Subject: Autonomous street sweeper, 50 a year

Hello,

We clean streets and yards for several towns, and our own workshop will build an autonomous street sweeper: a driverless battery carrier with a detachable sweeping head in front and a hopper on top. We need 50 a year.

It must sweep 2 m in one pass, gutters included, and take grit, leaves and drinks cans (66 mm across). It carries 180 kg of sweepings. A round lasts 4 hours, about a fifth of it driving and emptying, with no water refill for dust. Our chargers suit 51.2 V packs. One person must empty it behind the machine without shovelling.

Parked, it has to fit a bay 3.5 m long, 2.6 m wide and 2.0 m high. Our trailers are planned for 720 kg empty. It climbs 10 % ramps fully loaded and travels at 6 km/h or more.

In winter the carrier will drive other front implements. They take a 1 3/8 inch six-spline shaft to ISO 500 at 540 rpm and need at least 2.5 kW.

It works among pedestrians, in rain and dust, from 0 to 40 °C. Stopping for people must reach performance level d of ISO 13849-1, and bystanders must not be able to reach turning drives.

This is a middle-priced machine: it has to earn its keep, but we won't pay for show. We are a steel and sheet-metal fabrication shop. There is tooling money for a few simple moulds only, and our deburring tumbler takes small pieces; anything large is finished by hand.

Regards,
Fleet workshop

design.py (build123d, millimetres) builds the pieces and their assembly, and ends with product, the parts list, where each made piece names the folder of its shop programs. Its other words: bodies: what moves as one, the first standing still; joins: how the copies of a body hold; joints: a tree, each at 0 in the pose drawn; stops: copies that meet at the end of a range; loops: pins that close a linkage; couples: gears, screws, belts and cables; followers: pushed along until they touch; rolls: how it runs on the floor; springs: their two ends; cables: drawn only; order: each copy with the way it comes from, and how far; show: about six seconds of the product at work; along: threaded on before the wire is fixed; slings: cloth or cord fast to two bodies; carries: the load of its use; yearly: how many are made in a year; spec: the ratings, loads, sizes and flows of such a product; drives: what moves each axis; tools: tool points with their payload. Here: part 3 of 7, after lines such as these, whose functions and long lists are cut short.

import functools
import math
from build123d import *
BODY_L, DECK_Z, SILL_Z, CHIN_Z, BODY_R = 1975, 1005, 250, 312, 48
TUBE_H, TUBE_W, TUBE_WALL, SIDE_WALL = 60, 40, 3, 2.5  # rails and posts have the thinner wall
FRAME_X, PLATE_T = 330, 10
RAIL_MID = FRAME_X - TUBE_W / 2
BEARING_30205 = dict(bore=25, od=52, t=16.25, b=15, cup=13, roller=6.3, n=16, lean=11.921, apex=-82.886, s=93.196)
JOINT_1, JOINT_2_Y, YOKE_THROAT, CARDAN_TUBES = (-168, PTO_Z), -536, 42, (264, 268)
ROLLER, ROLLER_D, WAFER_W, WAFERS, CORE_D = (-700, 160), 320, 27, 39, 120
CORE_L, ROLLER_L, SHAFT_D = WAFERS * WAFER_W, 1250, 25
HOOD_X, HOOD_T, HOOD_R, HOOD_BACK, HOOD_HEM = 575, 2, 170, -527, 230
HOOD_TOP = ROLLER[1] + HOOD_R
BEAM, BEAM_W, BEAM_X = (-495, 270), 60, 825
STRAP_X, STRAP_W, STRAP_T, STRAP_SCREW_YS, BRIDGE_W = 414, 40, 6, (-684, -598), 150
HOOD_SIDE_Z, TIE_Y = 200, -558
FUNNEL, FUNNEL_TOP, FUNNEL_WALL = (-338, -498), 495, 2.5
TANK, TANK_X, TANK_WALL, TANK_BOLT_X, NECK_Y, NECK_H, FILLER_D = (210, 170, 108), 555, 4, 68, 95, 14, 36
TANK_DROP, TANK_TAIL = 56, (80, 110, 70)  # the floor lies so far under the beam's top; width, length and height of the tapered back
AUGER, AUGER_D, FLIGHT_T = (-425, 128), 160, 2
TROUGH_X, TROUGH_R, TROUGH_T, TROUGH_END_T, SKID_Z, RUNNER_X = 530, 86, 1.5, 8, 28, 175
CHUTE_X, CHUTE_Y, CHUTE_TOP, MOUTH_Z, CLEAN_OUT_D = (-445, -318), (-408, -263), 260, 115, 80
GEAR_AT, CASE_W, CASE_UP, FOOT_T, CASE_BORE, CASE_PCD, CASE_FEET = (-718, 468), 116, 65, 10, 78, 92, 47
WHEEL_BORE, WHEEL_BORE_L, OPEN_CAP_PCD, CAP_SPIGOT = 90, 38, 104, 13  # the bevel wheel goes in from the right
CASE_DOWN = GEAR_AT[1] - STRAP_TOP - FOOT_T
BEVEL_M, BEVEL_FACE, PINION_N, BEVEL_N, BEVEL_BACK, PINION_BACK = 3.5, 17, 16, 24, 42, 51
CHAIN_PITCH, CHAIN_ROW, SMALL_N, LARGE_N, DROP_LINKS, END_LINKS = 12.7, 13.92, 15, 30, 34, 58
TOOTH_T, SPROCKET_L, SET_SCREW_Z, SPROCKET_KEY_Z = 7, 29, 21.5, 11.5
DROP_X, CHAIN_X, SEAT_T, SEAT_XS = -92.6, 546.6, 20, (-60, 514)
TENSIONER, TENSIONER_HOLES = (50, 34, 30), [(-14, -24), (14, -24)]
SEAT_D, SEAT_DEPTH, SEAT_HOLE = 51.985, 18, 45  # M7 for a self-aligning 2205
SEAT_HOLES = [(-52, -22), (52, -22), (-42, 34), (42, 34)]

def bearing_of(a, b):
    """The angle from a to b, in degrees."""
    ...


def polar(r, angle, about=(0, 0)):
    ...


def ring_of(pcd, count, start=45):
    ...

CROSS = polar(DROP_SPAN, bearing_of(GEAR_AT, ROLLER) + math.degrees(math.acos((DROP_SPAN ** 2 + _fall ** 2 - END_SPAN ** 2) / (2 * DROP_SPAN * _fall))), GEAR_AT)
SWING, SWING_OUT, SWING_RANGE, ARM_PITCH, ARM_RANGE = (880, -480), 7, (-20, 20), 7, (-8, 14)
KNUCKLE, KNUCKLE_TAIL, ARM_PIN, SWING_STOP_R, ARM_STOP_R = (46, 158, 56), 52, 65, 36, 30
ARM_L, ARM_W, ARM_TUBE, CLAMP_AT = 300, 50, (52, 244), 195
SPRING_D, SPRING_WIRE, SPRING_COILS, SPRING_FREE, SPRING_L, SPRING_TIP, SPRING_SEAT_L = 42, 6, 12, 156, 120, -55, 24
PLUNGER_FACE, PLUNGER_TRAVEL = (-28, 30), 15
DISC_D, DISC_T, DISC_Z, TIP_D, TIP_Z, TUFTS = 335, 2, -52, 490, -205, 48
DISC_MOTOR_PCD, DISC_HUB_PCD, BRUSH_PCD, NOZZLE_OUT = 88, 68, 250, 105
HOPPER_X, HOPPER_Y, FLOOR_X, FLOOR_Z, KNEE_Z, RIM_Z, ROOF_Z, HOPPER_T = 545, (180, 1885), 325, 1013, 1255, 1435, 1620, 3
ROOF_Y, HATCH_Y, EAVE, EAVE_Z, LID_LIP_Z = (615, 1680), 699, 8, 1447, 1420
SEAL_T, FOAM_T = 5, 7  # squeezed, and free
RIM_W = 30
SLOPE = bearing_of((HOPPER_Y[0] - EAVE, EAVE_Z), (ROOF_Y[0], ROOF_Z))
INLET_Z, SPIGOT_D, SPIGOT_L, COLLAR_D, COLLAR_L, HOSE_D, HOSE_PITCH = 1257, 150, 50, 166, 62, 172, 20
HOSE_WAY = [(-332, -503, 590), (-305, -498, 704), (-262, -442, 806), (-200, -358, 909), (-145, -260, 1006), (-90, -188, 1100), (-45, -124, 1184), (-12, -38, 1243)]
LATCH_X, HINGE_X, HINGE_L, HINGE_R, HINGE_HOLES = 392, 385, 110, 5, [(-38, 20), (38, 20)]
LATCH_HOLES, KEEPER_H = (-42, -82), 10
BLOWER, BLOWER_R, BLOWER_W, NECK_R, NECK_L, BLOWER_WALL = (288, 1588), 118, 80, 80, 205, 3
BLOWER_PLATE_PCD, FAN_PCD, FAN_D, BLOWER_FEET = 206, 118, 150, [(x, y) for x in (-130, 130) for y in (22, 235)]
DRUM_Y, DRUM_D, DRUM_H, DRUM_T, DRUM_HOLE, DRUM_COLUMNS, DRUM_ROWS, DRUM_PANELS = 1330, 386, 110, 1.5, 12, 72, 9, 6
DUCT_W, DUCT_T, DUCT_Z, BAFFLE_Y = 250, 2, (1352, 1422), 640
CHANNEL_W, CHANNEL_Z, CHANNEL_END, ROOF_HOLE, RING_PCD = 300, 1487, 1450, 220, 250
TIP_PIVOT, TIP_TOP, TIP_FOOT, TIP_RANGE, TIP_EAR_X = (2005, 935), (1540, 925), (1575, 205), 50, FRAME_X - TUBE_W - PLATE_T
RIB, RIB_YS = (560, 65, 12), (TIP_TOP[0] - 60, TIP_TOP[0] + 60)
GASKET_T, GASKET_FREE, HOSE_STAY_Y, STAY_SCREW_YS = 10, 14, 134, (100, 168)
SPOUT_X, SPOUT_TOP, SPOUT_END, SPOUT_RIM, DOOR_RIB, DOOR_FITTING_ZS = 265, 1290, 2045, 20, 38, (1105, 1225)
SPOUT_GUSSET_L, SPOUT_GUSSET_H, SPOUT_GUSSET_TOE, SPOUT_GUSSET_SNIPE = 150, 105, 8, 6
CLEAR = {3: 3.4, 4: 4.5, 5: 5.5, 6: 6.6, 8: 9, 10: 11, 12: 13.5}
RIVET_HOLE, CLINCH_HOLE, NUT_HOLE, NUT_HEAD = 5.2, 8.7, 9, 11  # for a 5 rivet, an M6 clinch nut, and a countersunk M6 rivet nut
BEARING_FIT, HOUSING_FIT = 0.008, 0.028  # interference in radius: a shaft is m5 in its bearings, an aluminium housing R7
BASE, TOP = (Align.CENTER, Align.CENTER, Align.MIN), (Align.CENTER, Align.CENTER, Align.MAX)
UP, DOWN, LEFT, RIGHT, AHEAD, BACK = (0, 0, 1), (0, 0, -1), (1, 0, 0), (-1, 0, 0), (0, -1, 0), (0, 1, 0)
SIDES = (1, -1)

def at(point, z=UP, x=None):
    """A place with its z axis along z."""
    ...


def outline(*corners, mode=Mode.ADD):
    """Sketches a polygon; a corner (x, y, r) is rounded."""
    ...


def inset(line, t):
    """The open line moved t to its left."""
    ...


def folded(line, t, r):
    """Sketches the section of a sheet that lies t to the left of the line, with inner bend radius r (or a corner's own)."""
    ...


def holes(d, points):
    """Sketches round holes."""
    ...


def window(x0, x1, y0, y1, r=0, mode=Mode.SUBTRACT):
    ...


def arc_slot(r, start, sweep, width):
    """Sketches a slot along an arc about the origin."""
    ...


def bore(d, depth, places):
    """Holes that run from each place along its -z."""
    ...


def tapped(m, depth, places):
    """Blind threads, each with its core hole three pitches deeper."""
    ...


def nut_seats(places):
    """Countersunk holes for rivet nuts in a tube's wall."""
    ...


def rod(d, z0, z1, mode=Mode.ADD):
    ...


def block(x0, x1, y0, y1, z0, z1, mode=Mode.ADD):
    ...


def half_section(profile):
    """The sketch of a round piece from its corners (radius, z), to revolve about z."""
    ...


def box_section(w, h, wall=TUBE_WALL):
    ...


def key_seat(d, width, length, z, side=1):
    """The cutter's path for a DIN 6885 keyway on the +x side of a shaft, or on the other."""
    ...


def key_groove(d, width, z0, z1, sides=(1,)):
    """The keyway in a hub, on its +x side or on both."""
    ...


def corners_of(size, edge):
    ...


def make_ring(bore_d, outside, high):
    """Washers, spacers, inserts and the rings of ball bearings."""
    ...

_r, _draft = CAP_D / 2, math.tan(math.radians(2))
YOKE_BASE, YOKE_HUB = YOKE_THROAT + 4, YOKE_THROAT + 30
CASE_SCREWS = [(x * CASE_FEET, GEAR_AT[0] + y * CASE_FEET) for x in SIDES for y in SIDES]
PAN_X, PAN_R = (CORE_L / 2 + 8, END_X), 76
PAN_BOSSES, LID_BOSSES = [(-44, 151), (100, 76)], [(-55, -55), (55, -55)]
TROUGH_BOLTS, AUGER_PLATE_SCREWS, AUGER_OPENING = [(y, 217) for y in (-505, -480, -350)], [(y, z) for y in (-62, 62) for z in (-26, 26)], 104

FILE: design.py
def make_auger_plate():
    with BuildPart() as plate:
        with BuildSketch():
            outline((-50, -58, 20), (50, -58, 20), (72, -36, 10), (72, 36, 10), (50, 58, 20), (-50, 58, 20), (-72, 36, 10), (-72, -36, 10))
            holes(40.3, [(0, 0)])
            holes(CLEAR[6], ring_of(DISC_MOTOR_PCD, 4) + AUGER_PLATE_SCREWS)
        extrude(amount=STRAP_T)
    return plate.part


AUGER_FACE = -TROUGH_X - TROUGH_END_T - STRAP_T  # where the motor's flange lies
AUGER_HUB_D, AUGER_HUB_L = 36, 78
AUGER_SET_SCREW = at((0, AUGER_HUB_D / 2, 14), BACK)
AUGER_HUB = [(10.5, 0), (AUGER_HUB_D / 2 - 1, 0), (AUGER_HUB_D / 2, 1), (AUGER_HUB_D / 2, AUGER_HUB_L - 1), (AUGER_HUB_D / 2 - 1, AUGER_HUB_L), (10.01, AUGER_HUB_L), (10.01, 0.5)]
AUGER_TUBE = (0.5 - TROUGH_X + AUGER_HUB_L, TROUGH_X + TROUGH_END_T + 38)
FLIGHTS = {"Short flight": (2 - TROUGH_X, AUGER_HUB_D, 73, 1), "Long flight": (CHUTE_X[1] + 3, SHAFT_D, 160, 5.25)}  # where each starts, its bore, pitch and turns


def make_auger_hub():
    with BuildPart() as hub:
        revolve(half_section(AUGER_HUB), Axis.Z)
        key_groove(20, 6, 0, AUGER_HUB_L)
        bore(6, 10, [AUGER_SET_SCREW])
    return hub.part


def make_auger_tube():
    return make_ring(SHAFT_D - 6, SHAFT_D, AUGER_TUBE[1] - AUGER_TUBE[0])


def make_flight(bore_d, pitch, turns, left_hand):
    """Helicoid flighting on its tube's axis."""
    with BuildPart() as flight:
        with BuildSketch(Plane.XZ):
            window(bore_d / 2 + 0.05, AUGER_D / 2, 0, FLIGHT_T, mode=Mode.ADD)
        sweep(path=Edge.make_helix(pitch, turns * pitch, AUGER_D / 2, lefthand=left_hand), is_frenet=True)
    return flight.part


TROUGH_LOW = AUGER[1] - TROUGH_R - TROUGH_T
CHUTE_FLOOR = [(AUGER[0], TROUGH_LOW), (CHUTE_Y[1] - MOUTH_Z + TROUGH_LOW, TROUGH_LOW), (CHUTE_Y[1], MOUTH_Z), (CHUTE_Y[1], CHUTE_TOP)]
CHUTE_MID, CHUTE_SIZE, FUNNEL_SLEEVE = (sum(CHUTE_X) / 2, sum(CHUTE_Y) / 2), (CHUTE_X[1] - CHUTE_X[0], CHUTE_Y[1] - CHUTE_Y[0]), 26
FUNNEL_SCREWS = [at((CHUTE_MID[0] + side * 45, CHUTE_Y[1], CHUTE_TOP - FUNNEL_SLEEVE / 2), BACK) for side in SIDES]
CLEAN_OUT = at((CHUTE_MID[0], *[(a + b) / 2 for a, b in zip(*CHUTE_FLOOR[1:3])]), (0, 1, -1))


def make_chute_back():
    with BuildPart() as back:
        with BuildSketch(Plane.YZ.offset(CHUTE_MID[0])):
            folded(CHUTE_FLOOR, TROUGH_T, 3)
        extrude(amount=CHUTE_SIZE[0] / 2 - TROUGH_T, both=True)
        bore(CLINCH_HOLE, TROUGH_T, FUNNEL_SCREWS)
        bore(CLEAN_OUT_D, TROUGH_T, [CLEAN_OUT])
    return back.part


def make_chute_side():
    """Open under the mouth, where the flights deliver."""
    (y, z), r = AUGER, TROUGH_R
    with BuildPart() as wall:
        with BuildSketch():
            outline(CHUTE_FLOOR[0], *[(*p, 3 + TROUGH_T) for p in CHUTE_FLOOR[1:3]], CHUTE_FLOOR[3], (CHUTE_Y[0], CHUTE_TOP), (CHUTE_Y[0], MOUTH_Z), (y, MOUTH_Z))
            with BuildSketch(mode=Mode.SUBTRACT):
                with Locations(AUGER):
                    Circle(r)
                window(y - r, y + r, MOUTH_Z, z + r)
        extrude(amount=TROUGH_T)
    return wall.part


def make_chute_front():
    with BuildPart() as wall:
        with BuildSketch():
            window(CHUTE_X[0] + TROUGH_T, CHUTE_X[1] - TROUGH_T, MOUTH_Z, CHUTE_TOP, mode=Mode.ADD)
        extrude(amount=TROUGH_T)
    return wall.part


def make_clean_out_plug():
    """The wall's outer face is z = 0; the suction draws it onto its seat."""
    r = CLEAN_OUT_D / 2
    with BuildPart() as plug:
        revolve(half_section([(0, 3), (r + 5, 3, 1.5), (r + 5, 0), (r, 0), (r, -TROUGH_T), (r + 1.5, -TROUGH_T), (r + 1.5, -TROUGH_T - 0.8), (r - 1, -TROUGH_T - 2.5), (r - 4, -TROUGH_T - 2.5), (r - 4, 0), (0, 0)]), Axis.Z)
        block(-14, 14, -2, 2, 3, 18)
    return plug.part


def make_funnel():
    """Sleeved on the chute, it leads over the beam to the 150 hose spigot; the origin is on the chute's top."""
    w, l = CHUTE_SIZE
    top, high, collar = (FUNNEL[0] - CHUTE_MID[0], FUNNEL[1] - CHUTE_MID[1]), FUNNEL_TOP - CHUTE_TOP, SPIGOT_D + 5
    neck = high - SPIGOT_L - 10
    knee = 0.45 * neck  # so high it passes beside the lift arm
    with BuildPart() as funnel:
        with BuildSketch():
            RectangleRounded(w + 6, l + 6, 3)
        extrude(amount=-FUNNEL_SLEEVE)
        for wall, mode in ((FUNNEL_WALL + 1.5, Mode.ADD), (0, Mode.SUBTRACT)):
            with BuildSketch():
                RectangleRounded(w - 2 + 2 * wall, l - 2 + 2 * wall, 3)
            with BuildSketch(Plane.XY.offset(knee)):
                with Locations((0, top[1] * knee / neck)):
                    RectangleRounded(w - 2 + 2 * wall, l + 8 + 2 * wall, 20 + wall)
            with BuildSketch(Plane.XY.offset(neck)):
                with Locations(top):
                    RectangleRounded(collar - 8 + 2 * wall, collar - 8 + 2 * wall, SPIGOT_D / 2 - 6 + wall)
            loft(ruled=True, mode=mode)
        with BuildSketch(Plane.XY.offset(neck)):
            with Locations(top):
                RectangleRounded(collar, collar, SPIGOT_D / 2 - 2)
        extrude(amount=4)
        with Locations((*top, neck)):
            Cylinder(SPIGOT_D / 2, high - neck, align=BASE)
            Cylinder(SPIGOT_D / 2 - 3, high - neck, align=BASE, mode=Mode.SUBTRACT)
        block(-w / 2 - 0.4, w / 2 + 0.4, -l / 2 - 0.4, l / 2, -FUNNEL_SLEEVE, 0, Mode.SUBTRACT)
        bore(CLEAR[6], 3, [Pos(-CHUTE_MID[0], -CHUTE_MID[1], -CHUTE_TOP) * p * Pos(0, 0, 3) for p in FUNNEL_SCREWS])
    return funnel.part


CORE_SCREW_PCD, CORE_DISC_T, DRIVE_BAR, ROLLER_HUB_BACK = 84, 15, 8, 10
# A stub's origin is on its disc's outer face. At the PTO's rated torque it bends with 17 MPa at the weld, and with 40 where its journal begins.
STUB_D, STUB_SEAT_D, STUB_END = 40, 38, (ROLLER_L - CORE_L) / 2
STUB_SEAT = (CHAIN_X - TOOTH_T / 2 - ROLLER_HUB_BACK - CORE_L / 2, HOOD_X - HOOD_T - 0.5 - CORE_L / 2)
STUB = [(0, -CORE_DISC_T), (STUB_D / 2, -CORE_DISC_T), (STUB_D / 2, STUB_SEAT[0]), (STUB_SEAT_D / 2, STUB_SEAT[0]), (STUB_SEAT_D / 2, STUB_SEAT[1] - 1), (STUB_SEAT_D / 2 - 1, STUB_SEAT[1]),
        (SHAFT_D / 2 + 1.5, STUB_SEAT[1]), (SHAFT_D / 2, STUB_SEAT[1] + 1.5), (SHAFT_D / 2, STUB_END - 1), (SHAFT_D / 2 - 1, STUB_END), (0, STUB_END)]
ROLLER_KEY = (STUB_SEAT_D, 10, 36, 26.5)  # two keys: 95 MPa on their flanks when the PTO's clutch slips


def make_roller_stub():
    """Both are alike, so that a worn roller can be turned end for end"""
    with BuildPart() as shaft:
        revolve(half_section(STUB), Axis.Z)
        for side in SIDES:
            extrude(key_seat(*ROLLER_KEY, side), 8, mode=Mode.SUBTRACT)
    return shaft.part


def make_core_tube():
    return make_ring(CORE_D - 4, CORE_D, CORE_L - 8)


def make_core_disc():
    with BuildPart() as disc:
        with BuildSketch():
            Circle(CORE_D / 2 - 2.15)
            holes(STUB_D + 0.3, [(0, 0)])
            holes(6, ring_of(CORE_SCREW_PCD, 3, 60))
        extrude(amount=CORE_DISC_T)
    return disc.part


def make_drive_bar():
    with BuildPart() as bar:
        Box(DRIVE_BAR, DRIVE_BAR, CORE_L - 8)
    return bar.part


def make_retainer():
    with BuildPart() as disc:
        with BuildSketch():
            Circle(CORE_D / 2 + 16)
            holes(STUB_D + 16, [(0, 0)])
            holes(CLEAR[6], ring_of(CORE_SCREW_PCD, 3, 60))
        extrude(amount=3)
    return disc.part


def make_wafer():
    bundles, r0, r1 = 44, CORE_D / 2 + 14, ROLLER_D / 2
    with BuildPart() as wafer:
        rod(2 * r0 + 4, 0, WAFER_W)
        for layer in range(2):
            star = [polar(r, (k + layer / 2) * 360 / bundles + a) for k in range(bundles) for r, a in ((r0, -2), (r1, -0.35), (r1, 0.35), (r0, 2))]
            with BuildSketch(Plane.XY.offset(2.5 + layer * WAFER_W / 2)):
                Polygon(*star, align=None)
            extrude(amount=WAFER_W / 2 - 5)
        rod(CORE_D + 0.6, 0, WAFER_W, Mode.SUBTRACT)
        block(0, CORE_D / 2 + DRIVE_BAR + 1, -DRIVE_BAR / 2 - 0.3, DRIVE_BAR / 2 + 0.3, 0, WAFER_W, Mode.SUBTRACT)
    return wafer.part


# ================================================================ gearbox and chains
SPROCKET_OUT = SPROCKET_L - TOOTH_T / 2 - 0.1
CROSS_ENDS, CROSS_KEYS = (DROP_X - SPROCKET_OUT, CHAIN_X + SPROCKET_OUT), [(SHAFT_D, 8, 25, z) for z in (DROP_X - SPROCKET_KEY_Z, CHAIN_X + SPROCKET_KEY_Z)]
CROSS_MIDDLE = (SEAT_XS[0] + 2, SEAT_XS[1] + SEAT_T - SEAT_DEPTH)  # left as drawn bar; its shoulder lies on the left bearing, and stands 4 off the right one


def make_cross_shaft():
    with BuildPart() as shaft:
        rod(SHAFT_D, *CROSS_ENDS)
        rod(SHAFT_D + 1, *CROSS_MIDDLE)
        for key in CROSS_KEYS:
            extrude(key_seat(*key), 8, mode=Mode.SUBTRACT)
    return shaft.part


CASE_FACES = [at(tuple(CASE_W / 2 * v for v in way), way) for way in (LEFT, RIGHT, AHEAD, BACK)]
CAP_PCDS = (CASE_PCD, OPEN_CAP_PCD, CASE_PCD, CASE_PCD)
CASE_TOP_SCREWS = corners_of((CASE_W, CASE_W), 15)  # close the holes for mounting it the other way up
SUMP = (72, 12, 50)  # across, corner radius, deep


def make_gear_case():
    """The origin is where the shafts' axes cross."""
    with BuildPart() as case:
        with BuildSketch(Plane.XY.offset(-CASE_DOWN)):
            Rectangle(CASE_W, CASE_W)
        extrude(amount=CASE_DOWN + CASE_UP)
        chamfer(case.edges().group_by(Axis.Z)[-1], 5)
        bore(CASE_BORE, CASE_W, CASE_FACES[::2])
        bore(WHEEL_BORE, WHEEL_BORE_L, CASE_FACES[1:2])
        for face, pcd in zip(CASE_FACES, CAP_PCDS):
            tapped(6, 12, [face * Pos(*p) for p in ring_of(pcd, 4)])
        with BuildSketch(Plane.XY.offset(-CASE_DOWN)):
            RectangleRounded(SUMP[0], SUMP[0], SUMP[1])
        extrude(amount=SUMP[2], mode=Mode.SUBTRACT)
        bore(20, CASE_DOWN, [at((0, 0, -CASE_DOWN), DOWN)])
        tapped(8, 22, [at((x, y - GEAR_AT[0], -CASE_DOWN), DOWN) for x, y in CASE_SCREWS])
        bore(12, CASE_UP, [(0, 0, CASE_UP)])
        tapped(8, 10, [(*p, CASE_UP) for p in CASE_TOP_SCREWS])
    return case.part

def make_gear_foot():
    with BuildPart() as foot:
        with BuildSketch():
            window(-CASE_W / 2, BRIDGE_W / 2, -CASE_W / 2 - 16, CASE_W / 2, 6, Mode.ADD)
            holes(CLEAR[8], [(x, y - GEAR_AT[0]) for x, y in CASE_SCREWS])
        extrude(amount=FOOT_T)
    return foot.part


# Caps and cartridge seat on the case at z = 0. The case runs in fluid grease; the flange sealant and the shims that set end play and backlash are left out
_cup, _spigot, _flange = BEARING_30205["od"] / 2 - HOUSING_FIT, CASE_BORE / 2 - 0.02, CASE_PCD / 2 + 7
CAP_T, CUP_Z = 9, BEVEL_BACK + BEARING_30205["t"] - CASE_W / 2
_blind, _open = ([(_cup - 3.5, CUP_Z), (_cup, CUP_Z), (_cup, 0.5 - CAP_SPIGOT), (_cup + 0.5, -CAP_SPIGOT), (r - 1, -CAP_SPIGOT), (r, 1 - CAP_SPIGOT), (r, 0), (rim, 0), (rim, CAP_T - 3), (rim - 1, CAP_T - 2), (36, CAP_T - 2), (34, CAP_T + 2)]
                 for r, rim in ((_spigot, _flange), (WHEEL_BORE / 2 - 0.02, CASE_W / 2)))
BLIND_CAP = [(0, 3), (_cup - 3.5, 3)] + _blind + [(0, CAP_T + 2)]
OPEN_CAP = [(14, 2), (_cup - 3.5, 2)] + _open + [(20.5, CAP_T + 2), (20, CAP_T + 1.5), (20, 4), (14, 4)]
PINION_CUPS = (PINION_BACK + BEARING_30205["t"] - CASE_W / 2, 22)
NOSE_L, JOURNAL, PINION_TOE = 50, SHAFT_D / 2 + BEARING_FIT, 29
CARTRIDGE = [(_cup + 0.5, -10), (_spigot - 1, -10), (_spigot, -9), (_spigot, 0), (_flange, 0), (_flange, CAP_T - 3), (_flange - 1, CAP_T - 2), (37, CAP_T - 2), (35, CAP_T), (35, NOSE_L - 1), (34, NOSE_L),
             (_cup + 0.5, NOSE_L), (_cup, NOSE_L - 0.5), (_cup, PINION_CUPS[1]), (_cup - 3.5, PINION_CUPS[1]), (_cup - 3.5, PINION_CUPS[0]), (_cup, PINION_CUPS[0]), (_cup, -9.5)]
COLLAR_Z, PINION_NOSE = CASE_W / 2 + PINION_CUPS[1] + BEARING_30205["t"], PINION_TOE + 1
YOKE_BACK, PINION_SEAT = JOINT_2_Y - GEAR_AT[0] - YOKE_HUB, 9.012  # the pinion is pressed on as well as keyed
INPUT_SHAFT = [(0, PINION_NOSE), (8.5, PINION_NOSE), (PINION_SEAT, PINION_NOSE + 0.5), (PINION_SEAT, PINION_BACK + 0.5), (12, PINION_BACK + 0.5), (JOURNAL, PINION_BACK + 1), (JOURNAL, COLLAR_Z), (17, COLLAR_Z), (17.5, COLLAR_Z + 1), (17.5, YOKE_BACK - 1),
               (17, YOKE_BACK), (12.5, YOKE_BACK), (12.5, YOKE_BACK + 29), (11.5, YOKE_BACK + 30), (0, YOKE_BACK + 30)]
BEVEL_NOSE, OUTPUT_END, OUTPUT_TAIL = 20.65, SPROCKET_OUT - DROP_X, BEVEL_BACK + 17
OUTPUT_SHAFT = [(0, -OUTPUT_TAIL), (11.5, -OUTPUT_TAIL), (JOURNAL, 1 - OUTPUT_TAIL), (JOURNAL, -BEVEL_BACK), (15, -BEVEL_BACK), (15, BEVEL_NOSE), (JOURNAL, BEVEL_NOSE), (JOURNAL, OUTPUT_TAIL), (12.5, OUTPUT_TAIL + 1), (12.5, OUTPUT_END - 1), (11.5, OUTPUT_END), (0, OUTPUT_END)]
INPUT_KEYS, OUTPUT_KEYS = [(18, 6, 18, 41), (SHAFT_D, 8, 25, YOKE_BACK + 15)], [(SHAFT_D, 8, 20, 31.5), (SHAFT_D, 8, 25, SPROCKET_KEY_Z - DROP_X)]


def gear_cap(profile, pcd=CASE_PCD):
    with BuildPart() as cap:
        revolve(half_section(profile), Axis.Z)
        bore(CLEAR[6], CAP_T - 2, [(*p, CAP_T - 2) for p in ring_of(pcd, 4)])
    return cap.part


def make_blind_cap():
    return gear_cap(BLIND_CAP)


def make_open_cap():
    return gear_cap(OPEN_CAP, OPEN_CAP_PCD)


def make_cartridge():
    return gear_cap(CARTRIDGE)


CASE_COVER_T = 6


def make_case_cover():
    """The arched lid over the case's front bore; it reaches down to the foot."""
    with BuildPart() as cover:
        with BuildSketch():
            d_shape(_flange, 4 - CASE_DOWN, corner=4)
            holes(CLEAR[6], ring_of(CASE_PCD, 4))
        extrude(amount=CASE_COVER_T)
    return cover.part


def make_input_shaft():
    with BuildPart() as shaft:
        revolve(half_section(INPUT_SHAFT), Axis.Z)
        for key in INPUT_KEYS:
            extrude(key_seat(*key), 8, mode=Mode.SUBTRACT)
        bore(5, 12, [at((0, 0, PINION_NOSE), DOWN)])
    return shaft.part


def make_output_shaft():
    with BuildPart() as shaft:
        revolve(half_section(OUTPUT_SHAFT), Axis.Z)
        for key in OUTPUT_KEYS:
            extrude(key_seat(*key), 8, mode=Mode.SUBTRACT)
        extrude(key_seat(*OUTPUT_KEYS[0], -1), 8, mode=Mode.SUBTRACT)
    return shaft.part


DROP_R = 44
DROP_TO = (GEAR_AT[0] - CROSS[0], GEAR_AT[1] - CROSS[1])


def tensioner_place(upper, lower, teeth, share):
    """In the robot's (y, z), on the slack front strand of a chain, so far from its upper end."""
    r1, r2 = (CHAIN_PITCH / 2 / math.sin(math.pi / n) for n in teeth)
    way = bearing_of(upper, lower) + math.degrees(math.asin((r1 - r2) / math.dist(upper, lower)))
    a, b = (Vector(polar(r + 5.5, way - 90, centre)) for r, centre in ((r1, upper), (r2, lower)))
    return Location(a + (b - a) * share, (0, 0, way))


DROP_TENSIONER, END_TENSIONER = tensioner_place(GEAR_AT, CROSS, (SMALL_N, SMALL_N), 0.45), tensioner_place(CROSS, ROLLER, (SMALL_N, LARGE_N), 0.6)


def drop_outline(r):
    with BuildSketch() as shape:
        SlotCenterPoint((DROP_TO[0] / 2, DROP_TO[1] / 2), DROP_TO, 2 * r)
        with Locations(Pos(-CROSS[0], -CROSS[1]) * DROP_TENSIONER):
            RectangleRounded(TENSIONER[0] + 2 * (r - 38), 2 * (TENSIONER[1] + r - 38), r - 35)
    return shape.sketch


def tensioner_screws(place, origin):
    return [tuple((Pos(-origin[0], -origin[1]) * place * Pos(*p)).position)[:2] for p in TENSIONER_HOLES]


def make_drop_plate():
    """The back of the first chain's case, sketched about the cross shaft."""
    with BuildPart() as plate:
        with BuildSketch():
            add(drop_outline(DROP_R - 1))
            window(-61, 61, -34, -8, 9, Mode.ADD)
            holes(36, [(0, 0), DROP_TO])
            holes(CLEAR[5], SEAT_HOLES[:2] + tensioner_screws(DROP_TENSIONER, CROSS))
        extrude(amount=3)
    return plate.part


def make_drop_cover():
    """Its rim is on z = 0, its lid toward -z."""
    deep = 40
    with BuildPart() as cover:
        extrude(drop_outline(DROP_R - 1), -deep)
        fillet(cover.edges().group_by(Axis.Z)[0], 5)
        with BuildSketch():
            window(-61, 61, -32, -12, 9, Mode.ADD)
        extrude(amount=-6)
        extrude(drop_outline(DROP_R - 4), 3 - deep, mode=Mode.SUBTRACT)
        bore(CLEAR[5], 6, SEAT_HOLES[:2])
    return cover.part


def make_chain_cap():
    """Covers the second chain's upper sprocket; sketched about the cross shaft, open toward the bearing plate and the hood."""
    low, deep = HOOD_TOP + 0.5 - CROSS[1], HOOD_X + 2 - SEAT_XS[1] - SEAT_T
    with BuildPart() as cap:
        with BuildSketch():
            outline((-70, low), (43, low), (43, 43, 42), (-36, 43, 42))
        extrude(amount=deep)
        with BuildSketch():
            for x, y in SEAT_HOLES[1:3]:
                with Locations(Location((0.9 * x, 0.9 * y, 0), (0, 0, bearing_of((0, 0), (x, y))))):
                    SlotOverall(26, 15)
        extrude(amount=6)
        with BuildSketch():
            outline((-67, low), (40, low), (40, 40, 39), (-33.5, 40, 39))
        extrude(amount=deep - 3, mode=Mode.SUBTRACT)
        bore(CLEAR[5], 6, [(*p, 6) for p in SEAT_HOLES[1:3]])
    return cap.part


def make_chain_pan():
    """Shuts the second chain off from the brush; sketched about the roller."""
    top, deep = HOOD_R - 12, HOOD_X - HOOD_T - PAN_X[0]
    with BuildPart() as pan:
        with BuildSketch():
            outline((-PAN_R + 2, -PAN_R + 2, PAN_R - 3), (PAN_R - 6, -PAN_R + 2, PAN_R - 3), (106, top), (-14, top), (-60, 143), (-82, 86, 12), (-PAN_R + 2, 20, 40))
            with Locations(*PAN_BOSSES, *LID_BOSSES):
                Circle(9)
        extrude(amount=deep)
        with BuildSketch(Plane.XY.offset(2.5)):
            outline((-PAN_R + 4.5, -PAN_R + 4.5, PAN_R - 5.5), (PAN_R - 8.3, -PAN_R + 4.5, PAN_R - 5.5), (103.5, top), (-13, top), (-13, top - 2.7), (-58, 141), (-79.4, 85.8, 10), (-PAN_R + 4.5, 20, 38))
        extrude(amount=deep, mode=Mode.SUBTRACT)
        rod(STUB_SEAT_D + 24, 0, 2.5, Mode.SUBTRACT)
        bore(CLEAR[5], 2.5, [(*p, 2.5) for p in tensioner_screws(END_TENSIONER, ROLLER)])
        bore(6, 10, [(*p, deep) for p in PAN_BOSSES + LID_BOSSES])
    return pan.part


def make_pan_lid():
    """Closes the pan below the hood's end, so that no finger reaches the chain."""
    top, r = HOOD_SIDE_Z - ROLLER[1] - 0.5, PAN_R - 2
    with BuildPart() as lid:
        with BuildSketch():
            outline((-r, -r, r - 1), (PAN_R - 6, -r, r - 1), (88, top), (-r, top))
            with Locations(*LID_BOSSES):
                Circle(9)
            holes(SHAFT_D + 4, [(0, 0)])
            holes(CLEAR[5], LID_BOSSES)
        extrude(amount=HOOD_T)
    return lid.part


# ================================================================ water
# The board pulses the pumps, one second in eight: the four nozzles then take 0.05 l/min, and the 12 l last the 4 hours. A float switch stops each pump and is reported
def tank_form(wall):
    """The tank sits on the beam and hangs down behind it; the origin is on the beam's front top edge."""
    (w, l, h), (tail_w, tail_l, tail_h), step = TANK, TANK_TAIL, BEAM_W + 3 + wall
    side = inset([(l + tail_l, -TANK_DROP), (l + tail_l, tail_h), (l, h), (0, h)], wall)
    taper = math.atan2((w - tail_w) / 2, tail_l)
    with BuildPart() as form:
        with BuildSketch(Plane.YZ):
            outline((wall, wall), (step, wall, 4 + wall), (step, wall - TANK_DROP), (side[0][0], wall - TANK_DROP), *side[1:3], (wall, h - wall))
        extrude(amount=w / 2 - wall, both=True)
        for s in SIDES:
            split(bisect_by=Plane((s * (w / 2 - wall / math.cos(taper)), l - 20, 0), z_dir=(-s * math.cos(taper), -math.sin(taper), 0)))
        sharp = [e for e in form.edges() if not (abs(e.center().X) < 1 and -5 < e.center().Z < wall + 1 and BEAM_W - 2 < e.center().Y < BEAM_W + 4 + wall)]
        fillet(sharp, 10 - wall)
        with Locations((0, NECK_Y, h - wall - 1)):
            Cylinder(28 - wall, NECK_H + 1, align=BASE)
        fillet(form.edges(Select.NEW), 2 + wall)
        fillet(form.edges().group_by(Axis.Z)[-1], 7 - wall)
        bore(10 + 2 * wall, h + 2, [(s * TANK_BOLT_X, BEAM_W / 2, h + 1) for s in SIDES])
        fillet(form.edges(Select.NEW), 6 - wall)
    return form.part


def make_tank():
    with BuildPart() as tank:
        add(tank_form(0))
        add(tank_form(TANK_WALL), mode=Mode.SUBTRACT)
        bore(FILLER_D, 6, [(0, NECK_Y, TANK[2] + NECK_H)])
    return tank.part


def make_tank_cap():
    """A push-in cap from which a submersible pump and its float switch hang; its barb snaps under the neck's top, which is z = 0."""
    r, under = FILLER_D / 2 - 0.1, -TANK_WALL - 0.2
    plug = [(r, 0), (r, under), (r + 0.6, under - 0.8), (r + 0.6, under - 1.6), (r - 0.6, -12), (r - 1.5, -12), (r - 1.5, 0)]
    with BuildPart() as cap:
        revolve(half_section([(0, 16), (34, 16, 4), (34, -8), (29.5, -8), (29.5, 0), *plug, (5, 0), (5, -95), (17, -95), (17, -170), (0, -170)]), Axis.Z)
    return cap.part


def make_valve():
    with BuildPart() as valve:
        rod(8, -9, 0)
        with BuildSketch():
            RegularPolygon(10, 6)
        extrude(amount=16)
        rod(17, 16, 52)
        with Locations(Location((-4, 0, 36), (0, 90, 0))):
            Cylinder(7, 44)
    return valve.part


def make_valve_fitting():
    with BuildPart() as fitting:
        with Locations(Location((-38, 0, 36), (0, 90, 0))):
            Cylinder(8.5, 24)
    return fitting.part


# ================================================================ disc arms
def make_knuckle():
    """Swings about z; the arm's pin crosses it further along -y."""
    w, l, h = KNUCKLE
    with BuildPart() as knuckle:
        block(-w / 2, w / 2, KNUCKLE_TAIL - l, KNUCKLE_TAIL, -h / 2, h / 2)
        bore(23, h, [(0, 0, h / 2)])
        bore(18, w, [at((w / 2, -ARM_PIN, 0), LEFT)])
        bore(12, h, [(0, SWING_STOP_R, h / 2)])
        bore(6, w, [at((w / 2, -ARM_PIN - ARM_STOP_R, 0), LEFT)])
    return knuckle.part


def make_arm_cheek():
    """Sketched about the arm's pin; the disc floats on its bristles with the stop screw's head clear of both ends of the slot."""
    low, high = ARM_RANGE
    with BuildPart() as cheek:
        with BuildSketch():
            outline((-105, -20, 6), (18, -20, 17), (18, 20, 17), (-105, 20, 6))
            holes(16, [(0, 0)])
            arc_slot(ARM_STOP_R, 180 - ARM_PITCH + low + 0.35, high - low - 0.7, 10.4)
        extrude(amount=5)
    return cheek.part


def make_arm_tube():
    with BuildPart() as tube:
        extrude(box_section(ARM_W, ARM_W), ARM_TUBE[1] - ARM_TUBE[0])
        nut_seats([at((0, ARM_W / 2, CLAMP_AT - ARM_TUBE[0]), BACK)])
    return tube.part


def make_motor_plate():
    with BuildPart() as plate:
        with BuildSketch():
            outline((-20, 110, 5), (-20, 0), (-16, -NOZZLE_OUT - 16, 12), (16, -NOZZLE_OUT - 16, 12), (20, 0), (20, 110, 5))
            Circle(58)
            holes(40.3, [(0, 0)])
            holes(CLEAR[6], ring_of(DISC_MOTOR_PCD, 4))
            holes(6, [(0, -NOZZLE_OUT)])
        extrude(amount=STRAP_T)
    return plate.part


def make_disc_motor():
    with BuildPart() as motor:
        revolve(half_section([(10.05, -4), (20, -4), (20, 0), (53, 0), (53, 32, 8), (41, 36), (41, 44), (38, 44), (38, 104), (40, 104), (40, 120, 6), (0, 122), (0, 30), (10.05, 30)]), Axis.Z)
        bore(6, 14, [at((*p, 0), DOWN) for p in ring_of(DISC_MOTOR_PCD, 4)])
        with Locations((0, 0, 74)):
            with PolarLocations(38, 8):
                Box(6, 6, 60)
    return motor.part


HUB_LOW = DISC_Z - DISC_T - 8
DISC_SHAFT_END, DISC_KEY = HUB_LOW + ARM_W / 2 + 0.5, -24


def make_disc_motor_shaft():
    with BuildPart() as shaft:
        rod(20, DISC_SHAFT_END, 29.8)
        rod(26, -10, -5)
        extrude(key_seat(20, 6, 20, DISC_KEY), 8, mode=Mode.SUBTRACT)
        bore(8, 20, [at((0, 0, DISC_SHAFT_END), DOWN)])
    return shaft.part


_top = -ARM_W / 2 - 10
DISC_HUB = [(10.5, HUB_LOW), (41, HUB_LOW), (42, HUB_LOW + 1), (42, DISC_Z - DISC_T), (20, DISC_Z - DISC_T), (20, _top - 1), (19, _top), (10.5, _top), (10.01, _top - 0.5), (10.01, HUB_LOW + 0.5)]


def make_disc_hub():
    with BuildPart() as hub:
        revolve(half_section(DISC_HUB), Axis.Z)
        key_groove(20, 6, HUB_LOW, 0)
        bore(6, 8, [(*p, DISC_Z - DISC_T) for p in ring_of(DISC_HUB_PCD, 4)])
    return hub.part


DISC_RIM, DISC_BEND = 12, 7


def make_disc_plate():
    """Its top is on z = 0."""
    with BuildPart() as plate:
        with BuildSketch(Plane.XZ):
            folded([(DISC_D / 2, -DISC_RIM), (DISC_D / 2, 0), (20.2, 0)], DISC_T, DISC_BEND)
        revolve(axis=Axis.Z)
        bore(CLEAR[6], DISC_T, ring_of(DISC_HUB_PCD, 4) + ring_of(BRUSH_PCD, 4, 20))
    return plate.part


def make_disc_brush():
    """The backing's top is on z = 0; two rows of tufts."""
    low, r = TIP_Z - DISC_Z + DISC_T, DISC_D / 2 - 4

    def tuft(r0, r1, w0, w1):
        return Solid.make_loft([Wire.make_polygon([(x - 5, -w / 2, z), (x + 5, -w / 2, z), (x + 5, w / 2, z), (x - 5, w / 2, z)]) for x, w, z in ((r0, w0, -20), (r1, w1, low))], True)

    with BuildPart() as brush:
        revolve(half_section([(100, 0), (r - 8, 0), (r, -8), (r, -24), (100, -24)]), Axis.Z)
        with PolarLocations(0, TUFTS):
            add([tuft(r - 8, TIP_D / 2 - 5, 11, 19), tuft(r - 28, TIP_D / 2 - 45, 6, 8).rotate(Axis.Z, 100 / TUFTS)])
        bore(6, 18, ring_of(BRUSH_PCD, 4, 20))
    return brush.part


def make_disc_nozzle():
    with BuildPart() as nozzle:
        rod(6, -6, 0)
        with BuildSketch(Plane.YZ):
            outline((-26, 0), (16, 0), (34, 34, 4), (14, 40, 4), (-26, 10))
        extrude(amount=11, both=True)
    return nozzle.part


def make_hose_clamp():
    with BuildPart() as clamp:
        block(-22, 22, -15, 15, 0, 30)
        bore(CLEAR[6], 30, [(0, 0, 30)])
        bore(10.5, 30, [at((side * 13, 15, 17), BACK) for side in SIDES])
    return clamp.part


def make_swing_spring():
    return make_ring(SPRING_D - 2 * SPRING_WIRE, SPRING_D, SPRING_L)


def make_plunger():
    """Slides in the beam's end; the origin is on the swing axis, and its face lies on the knuckle's side."""
    y, half, (front, rear) = BEAM[0] - SWING[1], BEAM_W / 2 - TUBE_WALL - 0.4, PLUNGER_FACE
    face = lambda e: -KNUCKLE[0] / 2 / math.cos(math.radians(SWING_OUT)) - e * math.tan(math.radians(SWING_OUT))
    with BuildPart() as plunger:
        with BuildSketch(Plane.YZ.offset(SPRING_TIP + 6)):
            with Locations((y, 0)):
                RectangleRounded(2 * half, 2 * half, 4)
        extrude(amount=-100)
        with BuildSketch():
            outline((SPRING_TIP + 6, front), (face(front), front, 1), (face(rear), rear, 1), (-39, rear, 2), (-39, y + half, 3), (SPRING_TIP + 6, y + half))
        extrude(amount=half - 4, both=True)
        bore(SPRING_D + 2, 100, [at((SPRING_TIP - 100, y, 0), RIGHT)])
    return plunger.part


def make_spring_seat():
    """Screwed to the beam's floor, which is z = 0."""
    with BuildPart() as seat:
        block(-SPRING_SEAT_L / 2, SPRING_SEAT_L / 2, -24, 24, 0, 50)
        tapped(10, 24, [at((0, 0, 0), DOWN)])
    return seat.part


# ================================================================ hopper
TUB_TOP = RIM_Z - HOPPER_T
TUB = [(-HOPPER_X, TUB_TOP), (-HOPPER_X, KNEE_Z), (-FLOOR_X, FLOOR_Z), (FLOOR_X, FLOOR_Z), (HOPPER_X, KNEE_Z), (HOPPER_X, TUB_TOP)]
HOPPER_L, HOPPER_MID, BEND_R = HOPPER_Y[1] - HOPPER_Y[0], sum(HOPPER_Y) / 2, 6
FRAME_Z = RIM_Z + SEAL_T
HATCH = [(HATCH_Y - 1, ROOF_Z), (ROOF_Y[0], ROOF_Z), (HOPPER_Y[0] - EAVE, EAVE_Z), (HOPPER_Y[0] - EAVE, LID_LIP_Z)]
ROOF = [(HOPPER_Y[1] + 2 * HOPPER_T, LID_LIP_Z), (HOPPER_Y[1] + 2 * HOPPER_T, EAVE_Z), (ROOF_Y[1], ROOF_Z), (HATCH_Y + 1, ROOF_Z)]
LATCH_Z = LID_LIP_Z + 4 + KEEPER_H
DOOR_Y, DOOR_LOW, DOOR_LAP = SPOUT_END + HOPPER_T + SEAL_T, FLOOR_Z + HOPPER_T - SPOUT_RIM, 14


def make_tub():
    with BuildPart() as tub:
        with BuildSketch(Plane.XZ.offset(-HOPPER_Y[0])):
            folded(TUB, HOPPER_T, BEND_R)
        extrude(amount=-HOPPER_L)
    return tub.part


def tub_end():
    inner = inset(TUB, HOPPER_T)
    outline(inner[0], *[(*p, BEND_R) for p in inner[1:-1]], inner[-1])


def make_tub_front():
    with BuildPart() as wall:
        with BuildSketch():
            tub_end()
            holes(INLET_BORE + 2, [(0, INLET_Z)])
            holes(RIVET_HOLE, [(side * LATCH_X, LATCH_Z + e) for side in SIDES for e in LATCH_HOLES])
        extrude(amount=HOPPER_T)
    return wall.part


def make_tub_rear():
    """Open down to the floor at the spout; the blower's air leaves by the windows above it"""
    with BuildPart() as wall:
        with BuildSketch():
            tub_end()
            window(HOPPER_T - SPOUT_X, SPOUT_X - HOPPER_T, FLOOR_Z, SPOUT_TOP - HOPPER_T)
            with Locations((0, DUCT_Z[0] + 27)):
                with GridLocations(80, 1, 3, 1):
                    RectangleRounded(72, 42, 5, mode=Mode.SUBTRACT)
        extrude(amount=HOPPER_T)
    return wall.part


def make_tip_lug():
    """Lies on the spout's side and against the rear wall."""
    y, z = TIP_PIVOT
    with BuildPart() as lug:
        with BuildSketch():
            outline((HOPPER_Y[1], FLOOR_Z + 2), (y - 45, FLOOR_Z + 2, 20), (y - 24, z + 40, 30), (y - 24, z - 26, 22), (y + 28, z - 26, 26), (y + 28, FLOOR_Z + 10, 20), (y - 15, FLOOR_Z + 70, 20), (HOPPER_Y[1], FLOOR_Z + 70))
            holes(23, [TIP_PIVOT])
        extrude(amount=PLATE_T)
    return lug.part


def make_floor_rib():
    """Two carry the tip ram's push across under the floor, with 45 MPa."""
    length, deep, thick = RIB
    with BuildPart() as rib:
        with BuildSketch():
            outline((-length / 2, 0), (-length / 2, -25, 5), (-80, -deep, 50), (80, -deep, 50), (length / 2, -25, 5), (length / 2, 0))
        extrude(amount=thick)
    return rib.part


def make_floor_lug():
    """A pair between the ribs holds the tip ram's upper eye."""
    (y, z), half = TIP_TOP, (RIB_YS[1] - RIB_YS[0] - RIB[2]) / 2
    with BuildPart() as lug:
        with BuildSketch():
            outline((y - half, FLOOR_Z), (y - half, FLOOR_Z - RIB[1] + 3), (y, z - 32, 22), (y + half, FLOOR_Z - RIB[1] + 3), (y + half, FLOOR_Z))
            holes(16, [TIP_TOP])
        extrude(amount=PLATE_T)
    return lug.part


def make_gusset():
    """Stands in the tub over a rib's end, and hands its load to the sloping wall."""
    knee, top = inset(TUB, HOPPER_T)[3:5]
    rise = bearing_of(knee, top)
    tip = polar(130, rise, knee)
    with BuildPart() as gusset:
        with BuildSketch():
            outline((RIB[0] / 2 - 80, knee[1]), (*knee, BEND_R), tip, polar(6, rise + 90, tip), (RIB[0] / 2 - 80, knee[1] + 6))
        extrude(amount=6)
    return gusset.part


def door_hinge_place(z):
    return at((-SPOUT_X, DOOR_Y, z), RIGHT, DOWN)


def door_latch_place(z):
    return at((SPOUT_X, DOOR_Y + HOPPER_T + 0.15, z), LEFT, BACK)


def make_spout():
    """Carries the tub's floor on past the tail, so that sweepings and wash water fall clear of the carrier."""
    top = SPOUT_TOP - HOPPER_T
    with BuildPart() as spout:
        with BuildSketch(Plane.XZ.offset(-HOPPER_Y[1])):
            folded([(-SPOUT_X, top), (-SPOUT_X, FLOOR_Z), (SPOUT_X, FLOOR_Z), (SPOUT_X, top)], HOPPER_T, HOPPER_T)
        extrude(amount=HOPPER_Y[1] - SPOUT_END)
        bore(RIVET_HOLE, HOPPER_T, [place for z in DOOR_FITTING_ZS for place in [door_hinge_place(z) * Pos(*p) for p in HINGE_HOLES] + [door_latch_place(z) * Pos(e, 0) for e in LATCH_HOLES]])
    return spout.part


def make_spout_roof():
    with BuildPart() as roof:
        with BuildSketch():
            window(-SPOUT_X, SPOUT_X, HOPPER_Y[1], SPOUT_END, mode=Mode.ADD)
        extrude(amount=HOPPER_T)
    return roof.part


def make_spout_gusset():
    """A pair on the spout's roof hands the tip lugs' moment through the rear wall to the duct's sides; the cut corner clears the roof's weld"""
    length, high, toe, snipe = SPOUT_GUSSET_L, SPOUT_GUSSET_H, SPOUT_GUSSET_TOE, SPOUT_GUSSET_SNIPE
    with BuildPart() as gusset:
        with BuildSketch(Pos(HOPPER_Y[1], SPOUT_TOP)):
            outline((snipe, 0), (length, 0), (length, toe, 5), (toe, high, 5), (0, high), (0, snipe))
        extrude(amount=HOPPER_T)
    return gusset.part


def spout_rim(edge, thick):
    inner = SPOUT_X - SPOUT_RIM
    with BuildPart() as rim:
        with BuildSketch():
            window(edge - SPOUT_X, SPOUT_X - edge, DOOR_LOW + edge, SPOUT_TOP - edge, 3, Mode.ADD)
            window(-inner - edge, inner + edge, FLOOR_Z + HOPPER_T - edge, SPOUT_TOP - SPOUT_RIM + edge, 8)
        extrude(amount=thick)
    return rim.part


def make_spout_flange():
    return spout_rim(0, HOPPER_T)


def rim_angle(length):
    """An angle that caps the tub's edge, mitred at both ends; its +x leg is the top."""
    with BuildPart() as angle:
        with BuildSketch():
            outline((0, 0), (RIM_W, 0), (RIM_W, HOPPER_T), (HOPPER_T, HOPPER_T), (HOPPER_T, RIM_W), (0, RIM_W))
        extrude(amount=length / 2, both=True)
        for end in SIDES:
            split(bisect_by=Plane((0, 0, end * length / 2), z_dir=(-1, 0, -end)))
    return angle.part


RIM_LENGTHS = (HOPPER_L + 2 * HOPPER_T, 2 * (HOPPER_X + HOPPER_T))


def make_rim_side():
    return rim_angle(RIM_LENGTHS[0])


def make_rim_end():
    return rim_angle(RIM_LENGTHS[1])


def hinge_rivets(way):
    return [(side * HINGE_X + x, HATCH_Y + way * y, ROOF_Z) for side in SIDES for x, y in HINGE_HOLES]


def make_roof():
    with BuildPart() as roof:
        with BuildSketch(Plane.YZ):
            folded(ROOF, HOPPER_T, BEND_R)
        extrude(amount=HOPPER_X, both=True)
        bore(ROOF_HOLE, HOPPER_T, [(0, DRUM_Y, ROOF_Z)])
        bore(RIVET_HOLE, HOPPER_T, hinge_rivets(1))
        for d, spots in ((CLINCH_HOLE, ring_of(RING_PCD, 4)), (16.1, DRUM_POSTS)):
            bore(d, HOPPER_T, [(x, DRUM_Y + y, ROOF_Z) for x, y in spots])
    return roof.part


def make_roof_side():
    under = inset(ROOF, HOPPER_T)
    with BuildPart() as wall:
        with BuildSketch():
            outline((under[0][0], RIM_Z), (*under[1], BEND_R), (*under[2], BEND_R), under[3], (under[3][0], RIM_Z))
        extrude(amount=HOPPER_T)
    return wall.part


def on_slope(y, x=0, lift=0):
    """A place on the hatch's slope over y, square to it."""
    z = EAVE_Z + (y - HOPPER_Y[0] + EAVE) * math.tan(math.radians(SLOPE))
    return Pos(x, y, z) * Rot(SLOPE, 0, 0) * Pos(0, 0, lift)


BLOWER_SEAT, BLOWER_SPAN, BLOWER_WINDOW = on_slope(BLOWER[0]), (-14, 256), (-BLOWER_R - 1, BLOWER_R + 1, 1, 240)
FAN_CABLE, LOOM_ENTRY = (0, -30), (630, 1565)


def make_hatch():
    with BuildPart() as hatch:
        with BuildSketch(Plane.YZ):
            folded(HATCH, HOPPER_T, BEND_R)
        extrude(amount=HOPPER_X, both=True)
        with BuildSketch(Plane(BLOWER_SEAT)):
            window(*BLOWER_WINDOW, 2, Mode.ADD)
        extrude(amount=-HOPPER_T, mode=Mode.SUBTRACT)
        bore(CLINCH_HOLE, HOPPER_T, [BLOWER_SEAT * Pos(*p) for p in BLOWER_FEET])
        bore(20, HOPPER_T, [BLOWER_SEAT * Pos(*FAN_CABLE)])
        bore(RIVET_HOLE, HOPPER_T, hinge_rivets(-1))
    return hatch.part


def hatch_side(hole):
    under, low = inset(HATCH, HOPPER_T), FRAME_Z + HOPPER_T
    start = under[2][0] + 6
    with BuildPart() as wall:
        with BuildSketch():
            outline((under[0][0], low), under[0], (*under[1], BEND_R), polar(6 / math.cos(math.radians(SLOPE)), SLOPE, under[2]), (start, low))
        extrude(amount=HOPPER_T)
        if hole:
            bore(hole, HOPPER_T, [(*LOOM_ENTRY, HOPPER_T)])
    return wall.part


def make_hatch_left_side():
    return hatch_side(0)


def make_hatch_right_side():
    return hatch_side(35)


def make_hatch_trim():
    with BuildPart() as trim:
        with BuildSketch():
            window(-HOPPER_X, HOPPER_X, 8, 18, mode=Mode.ADD)
        extrude(amount=2)
    return trim.part


def hatch_edge(front, rear, thick):
    inner = HOPPER_X - RIM_W + 5
    with BuildPart() as edge:
        with BuildSketch():
            outline((-HOPPER_X, rear), (-HOPPER_X, front), (HOPPER_X, front), (HOPPER_X, rear), (inner, rear), (inner, HOPPER_Y[0] + RIM_W - 5, 10), (-inner, HOPPER_Y[0] + RIM_W - 5, 10), (-inner, rear))
        extrude(amount=thick)
    return edge.part


def make_hatch_frame():
    return hatch_edge(HOPPER_Y[0] - EAVE + HOPPER_T + 0.5, HATCH_Y - 1, HOPPER_T)


def make_hatch_seal():
    return hatch_edge(HOPPER_Y[0], SEAM_Y, FOAM_T)


# The room under the hatch is the filters' clean side. A bulkhead closes it behind
WALL_X, SEAM_Y, SEAM_W, SWITCH_AT = HOPPER_X - HOPPER_T, HATCH_Y + 1, 20, (-300, 1575)


def seam_arch(low, edge=0):
    x, top = WALL_X - edge, ROOF_Z - HOPPER_T - edge
    inner, under = WALL_X - SEAM_W, ROOF_Z - HOPPER_T - SEAM_W
    outline((-x, low), (-inner, low), (-inner, under, 8), (inner, under, 8), (inner, low), (x, low), (x, top), (-x, top))


def make_hatch_flange():
    with BuildPart() as flange:
        with BuildSketch():
            seam_arch(FRAME_Z + HOPPER_T)
            window(SWITCH_AT[0] - 25, SWITCH_AT[0] + 25, SWITCH_AT[1] - 25, ROOF_Z - 10, 8, Mode.ADD)
            holes(22.5, [SWITCH_AT])
        extrude(amount=HOPPER_T)
    return flange.part


FILTER_Z = DUCT_Z[1] + HOPPER_T


def make_roof_bulkhead():
    """Open to the suction channel; notched round the rim with room to spare, which the weld closes."""
    with BuildPart() as wall:
        with BuildSketch():
            window(-WALL_X, WALL_X, FILTER_Z, ROOF_Z - HOPPER_T, mode=Mode.ADD)
            window(5 - CHANNEL_W / 2, CHANNEL_W / 2 - 5, CHANNEL_Z + 5, ROOF_Z - HOPPER_T - SEAM_W - 4, 8)
            for side in SIDES:
                window(side * (HOPPER_X + HOPPER_T - RIM_W - 0.5), side * WALL_X, TUB_TOP - 0.5, RIM_Z)
                window(side * (WALL_X - 1), side * WALL_X, FILTER_Z, RIM_Z)
        extrude(amount=HOPPER_T)
    return wall.part


def make_seam_seal():
    with BuildPart() as seal:
        with BuildSketch():
            seam_arch(FRAME_Z + HOPPER_T + 0.5, 1.5)
        extrude(amount=FOAM_T)
    return seal.part


def make_keeper():
    with BuildPart() as keeper:
        with BuildSketch():
            RectangleRounded(36, KEEPER_H, 2)
        extrude(amount=6)
    return keeper.part


def make_latch_base():
    """The wall is z = 0; the keeper's edge is at the origin, the latch lies toward -x."""
    with BuildPart() as base:
        block(-100, -32, -13, 13, 0, 3)
        block(-100, -88, -7, 7, 3, 10)
        with Locations(Location((-94, 0, 9), (90, 0, 0))):
            Cylinder(2.5, 30)
        bore(RIVET_HOLE, 3, [(e, 0, 3) for e in LATCH_HOLES])
    return base.part


def make_latch_lever():
    """The lever with its link and hook, drawn as one"""
    with BuildPart() as lever:
        with BuildSketch(Plane.XZ):
            outline((-99.5, 3.6, 4), (-84, 3.6), (-40, 12), (-14, 15), (0, 15), (0, 9), (4, 9), (4, 19, 3), (-45, 23, 20), (-99.5, 15, 4))
            holes(5.1, [(-94, 9)])
        extrude(amount=14, both=True)
        block(-101, -20, -7.3, 7.3, 0, 15.5, Mode.SUBTRACT)
        block(-34, -8, -8, 8, 0, 30, Mode.SUBTRACT)
    return lever.part


def hinge_leaf(way, knuckles):
    """The pin runs along x, HINGE_R over the face; the leaf lies toward way * y."""
    with BuildPart() as leaf:
        block(-HINGE_L / 2, HINGE_L / 2, way * (HINGE_R + 1), way * 32, 0, 3)
        for x0, x1 in knuckles:
            block(x0, x1, 0, way * 10, 0, 3)
            with Locations(Location(((x0 + x1) / 2, 0, HINGE_R), (0, 90, 0))):
                Cylinder(HINGE_R, x1 - x0)
        with Locations(Location((0, 0, HINGE_R), (0, 90, 0))):
            Cylinder(2.5 if way > 0 else 2.55, HINGE_L, mode=Mode.ADD if way > 0 else Mode.SUBTRACT)
        bore(RIVET_HOLE, 3, [(x, way * y, 3) for x, y in HINGE_HOLES])
    return leaf.part


def make_hinge_fixed():
    return hinge_leaf(1, [(-HINGE_L / 2, -22.2), (22.2, HINGE_L / 2)])


def make_hinge_moving():
    return hinge_leaf(-1, [(-22, 22)])


def make_door():
    """Ribbed along its top and bottom; the latches hook over its left edge."""
    low, high = DOOR_LOW - 6, SPOUT_TOP + 6
    with BuildPart() as door:
        with BuildSketch(Plane.YZ.offset(-SPOUT_X)):
            folded([(DOOR_Y + DOOR_RIB, high), (DOOR_Y, high), (DOOR_Y, low), (DOOR_Y + DOOR_RIB, low)], HOPPER_T, HOPPER_T)
        extrude(amount=2 * SPOUT_X + DOOR_LAP)
    return door.part


def make_door_stile():
    with BuildPart() as stile:
        with BuildSketch():
            outline((DOOR_Y + HOPPER_T, DOOR_LOW - 3, 3.5), (DOOR_Y + DOOR_RIB, DOOR_LOW - 3), (DOOR_Y + DOOR_RIB, SPOUT_TOP + 3), (DOOR_Y + HOPPER_T, SPOUT_TOP + 3, 3.5))
            holes(RIVET_HOLE, [(DOOR_Y + y, z + x) for z in DOOR_FITTING_ZS for x, y in HINGE_HOLES])
        extrude(amount=HOPPER_T)
    return stile.part


def make_door_seal():
    return spout_rim(3, FOAM_T)


def make_rest_pad():
    """Over a top rail; the tip ram draws the hopper down on a pair."""
    with BuildPart() as pad:
        with BuildSketch():
            RectangleRounded(34, 180, 8)
        extrude(amount=FLOOR_Z - DECK_Z)
    return pad.part


_r, INLET_BORE, INLET_Y = SPIGOT_D / 2, SPIGOT_D - 6, HOPPER_Y[0] - GASKET_T
SPIGOT = [(INLET_BORE / 2, 0), (COLLAR_D / 2, 0), (COLLAR_D / 2, COLLAR_L - 2), (COLLAR_D / 2 - 2, COLLAR_L), (_r, COLLAR_L), (_r, COLLAR_L + SPIGOT_L - 2), (_r - 1, COLLAR_L + SPIGOT_L), (INLET_BORE / 2, COLLAR_L + SPIGOT_L)]


def make_inlet():
    """Takes a 150 hose, and stays on the carrier when the hopper tips."""
    with BuildPart() as inlet:
        revolve(half_section(SPIGOT), Axis.Z)
    return inlet.part


def make_inlet_seal():
    """The tub's front wall comes down on it at 10 degrees."""
    return make_ring(INLET_BORE + 2, COLLAR_D, GASKET_FREE)


STAY_FOOT_T = 8
STAY_ENDS = ((-RAIL_MID, DECK_Z + STAY_FOOT_T), (0, INLET_Z))
STAY_RISE, HOSE_STAY_L = bearing_of(*STAY_ENDS), math.dist(*STAY_ENDS) - COLLAR_D / 2


def make_hose_stay():
    """Rises behind the hose from its foot, at z = 0, to the inlet; +x is its upper side"""
    with BuildPart() as tube:
        with BuildSketch(Plane.XY.offset(-40)):
            add(box_section(40, 40))
        extrude(amount=HOSE_STAY_L + 40)
        split(bisect_by=Plane((0, 0, 0), z_dir=(math.cos(math.radians(STAY_RISE)), 0, math.sin(math.radians(STAY_RISE)))))
    return tube.part

def make_stay_foot():
    """Its slots set the squeeze of the inlet's seal."""
    with BuildPart() as foot:
        with BuildSketch():
            window(-38, 38, STAY_SCREW_YS[0] - 14, HOPPER_Y[0] - 2, 6, Mode.ADD)
            with Locations(*[(0, y - 1) for y in STAY_SCREW_YS]):
                SlotCenterToCenter(6, CLEAR[6], rotation=90, mode=Mode.SUBTRACT)
        extrude(amount=STAY_FOOT_T)
    return foot.part


HOSE_ENDS = ((*FUNNEL, FUNNEL_TOP - SPIGOT_L), (0, INLET_Y - COLLAR_L - 2, INLET_Z))
HOSE_WALL = 0.6
CUFF_D = SPIGOT_D - 0.4 + 2 * HOSE_WALL  # stretched over its spigot


def make_hose():
    """A ribbed fabric cover with a plain cuff at each end, and a smooth liner that is fast to the lower cuff; the origin is at its lower end. The wire helix between the two is left out"""
    low, high = Vector(HOSE_ENDS[0]), Vector(HOSE_ENDS[1])
    path = Edge.make_spline([Vector(0, 0, SPIGOT_L), *[Vector(p) - low for p in HOSE_WAY], high - low - Vector(0, SPIGOT_L, 0)], [Vector(UP), Vector(BACK)], scale=False)
    ribs, root = round(path.length / HOSE_PITCH), HOSE_D - 13
    stations = [(Vector(0, 0, e), Vector(UP), d) for e, d in ((0, CUFF_D), (28, CUFF_D), (40, HOSE_D))]
    stations += [(path @ (u := (k + f) / ribs), path % u, d) for k in range(ribs) for f, d in ((0, root), (0.5, HOSE_D))]
    stations += [(high - low - Vector(0, e, 0), Vector(BACK), d) for e, d in ((SPIGOT_L, root), (40, HOSE_D), (28, CUFF_D), (0, CUFF_D))]
    planes, level = [], Vector(LEFT)
    for centre, way, _ in stations:
        level = (level - way * level.dot(way)).normalized()
        planes.append(Plane(centre, x_dir=level, z_dir=way))
    outer, inner = [Wire.make_circle(s[2] / 2, p) for s, p in zip(stations, planes)], [Wire.make_circle(CUFF_D / 2 - HOSE_WALL, p) for p in planes]
    under, over = [Wire.make_circle(s[2] / 2 - HOSE_WALL, p) for s, p in zip(stations, planes)][2:], [Wire.make_circle(CUFF_D / 2, p) for p in planes[2:-3]]
    skins = [f for rings in (outer, under, over, inner[:-3]) for f in Solid.make_loft(rings, True).faces() if f.geom_type != GeomType.PLANE]
    ends = [Face(big, [small]) for big, small in ((outer[0], inner[0]), (outer[-1], under[-1]), (under[0], over[0]), (over[-1], inner[-4]))]
    with BuildPart() as hose:
        add(Solid(Shell(skins + ends)).fix())
    return hose.part


def make_hose_band():
    with BuildPart() as band:
        rod(CUFF_D + 2, 0, 14)
        block(CUFF_D / 2 - 1, CUFF_D / 2 + 12, -14, 14, 0, 14)
        rod(CUFF_D - 0.4, 0, 14, Mode.SUBTRACT)
    return band.part


# Two fans draw side by side on the filters' clean side: 0.55 cubic metres a second, 31 m/s in chute and hose, which lose 2.0 kPa there and 0.4 in the filters.
# The fan in the drum takes 0.40 of them, with its tips at 86 m/s. The blower takes 0.15, which pass its scroll at 44 m/s behind tips at 59.
# It draws through the slots of its foot and the neck, and blows down through the snout into the duct.
SNOUT_Z = DUCT_Z[1] + HOPPER_T + SEAL_T
BLOWER_PLATE_LOW, BLOWER_FOOT = -86, 4
BLOWER_SEAL, BLOWER_FOAM = 3, 4  # squeezed down to its spacers, and free


def d_shape(r, low, mode=Mode.ADD, corner=0):
    outline((-r, low, corner), (r, low, corner), (r, r, r - 0.01), (-r, r, r - 0.01), mode=mode)


VOLUTE_LOW, VOLUTE_FRONT = SNOUT_Z - BLOWER[1], (4, 10)
BLOWER_PAD = (NECK_R + 22, 176, 135, 224)
NECK_SCREWS = [(side * (NECK_R + 10), y) for side in SIDES for y in (110, 210)]


def make_volute():
    """The origin is on the wheel's axis, at the front plate; the axis runs along y."""
    with BuildPart() as wrap:
        with BuildSketch(Plane.XZ.offset(-VOLUTE_FRONT[0])):
            for r, mode in ((BLOWER_R, Mode.ADD), (BLOWER_R - BLOWER_WALL, Mode.SUBTRACT)):
                add(volute_section(r), mode=mode)
        extrude(amount=VOLUTE_FRONT[0] - BLOWER_W)
    return wrap.part
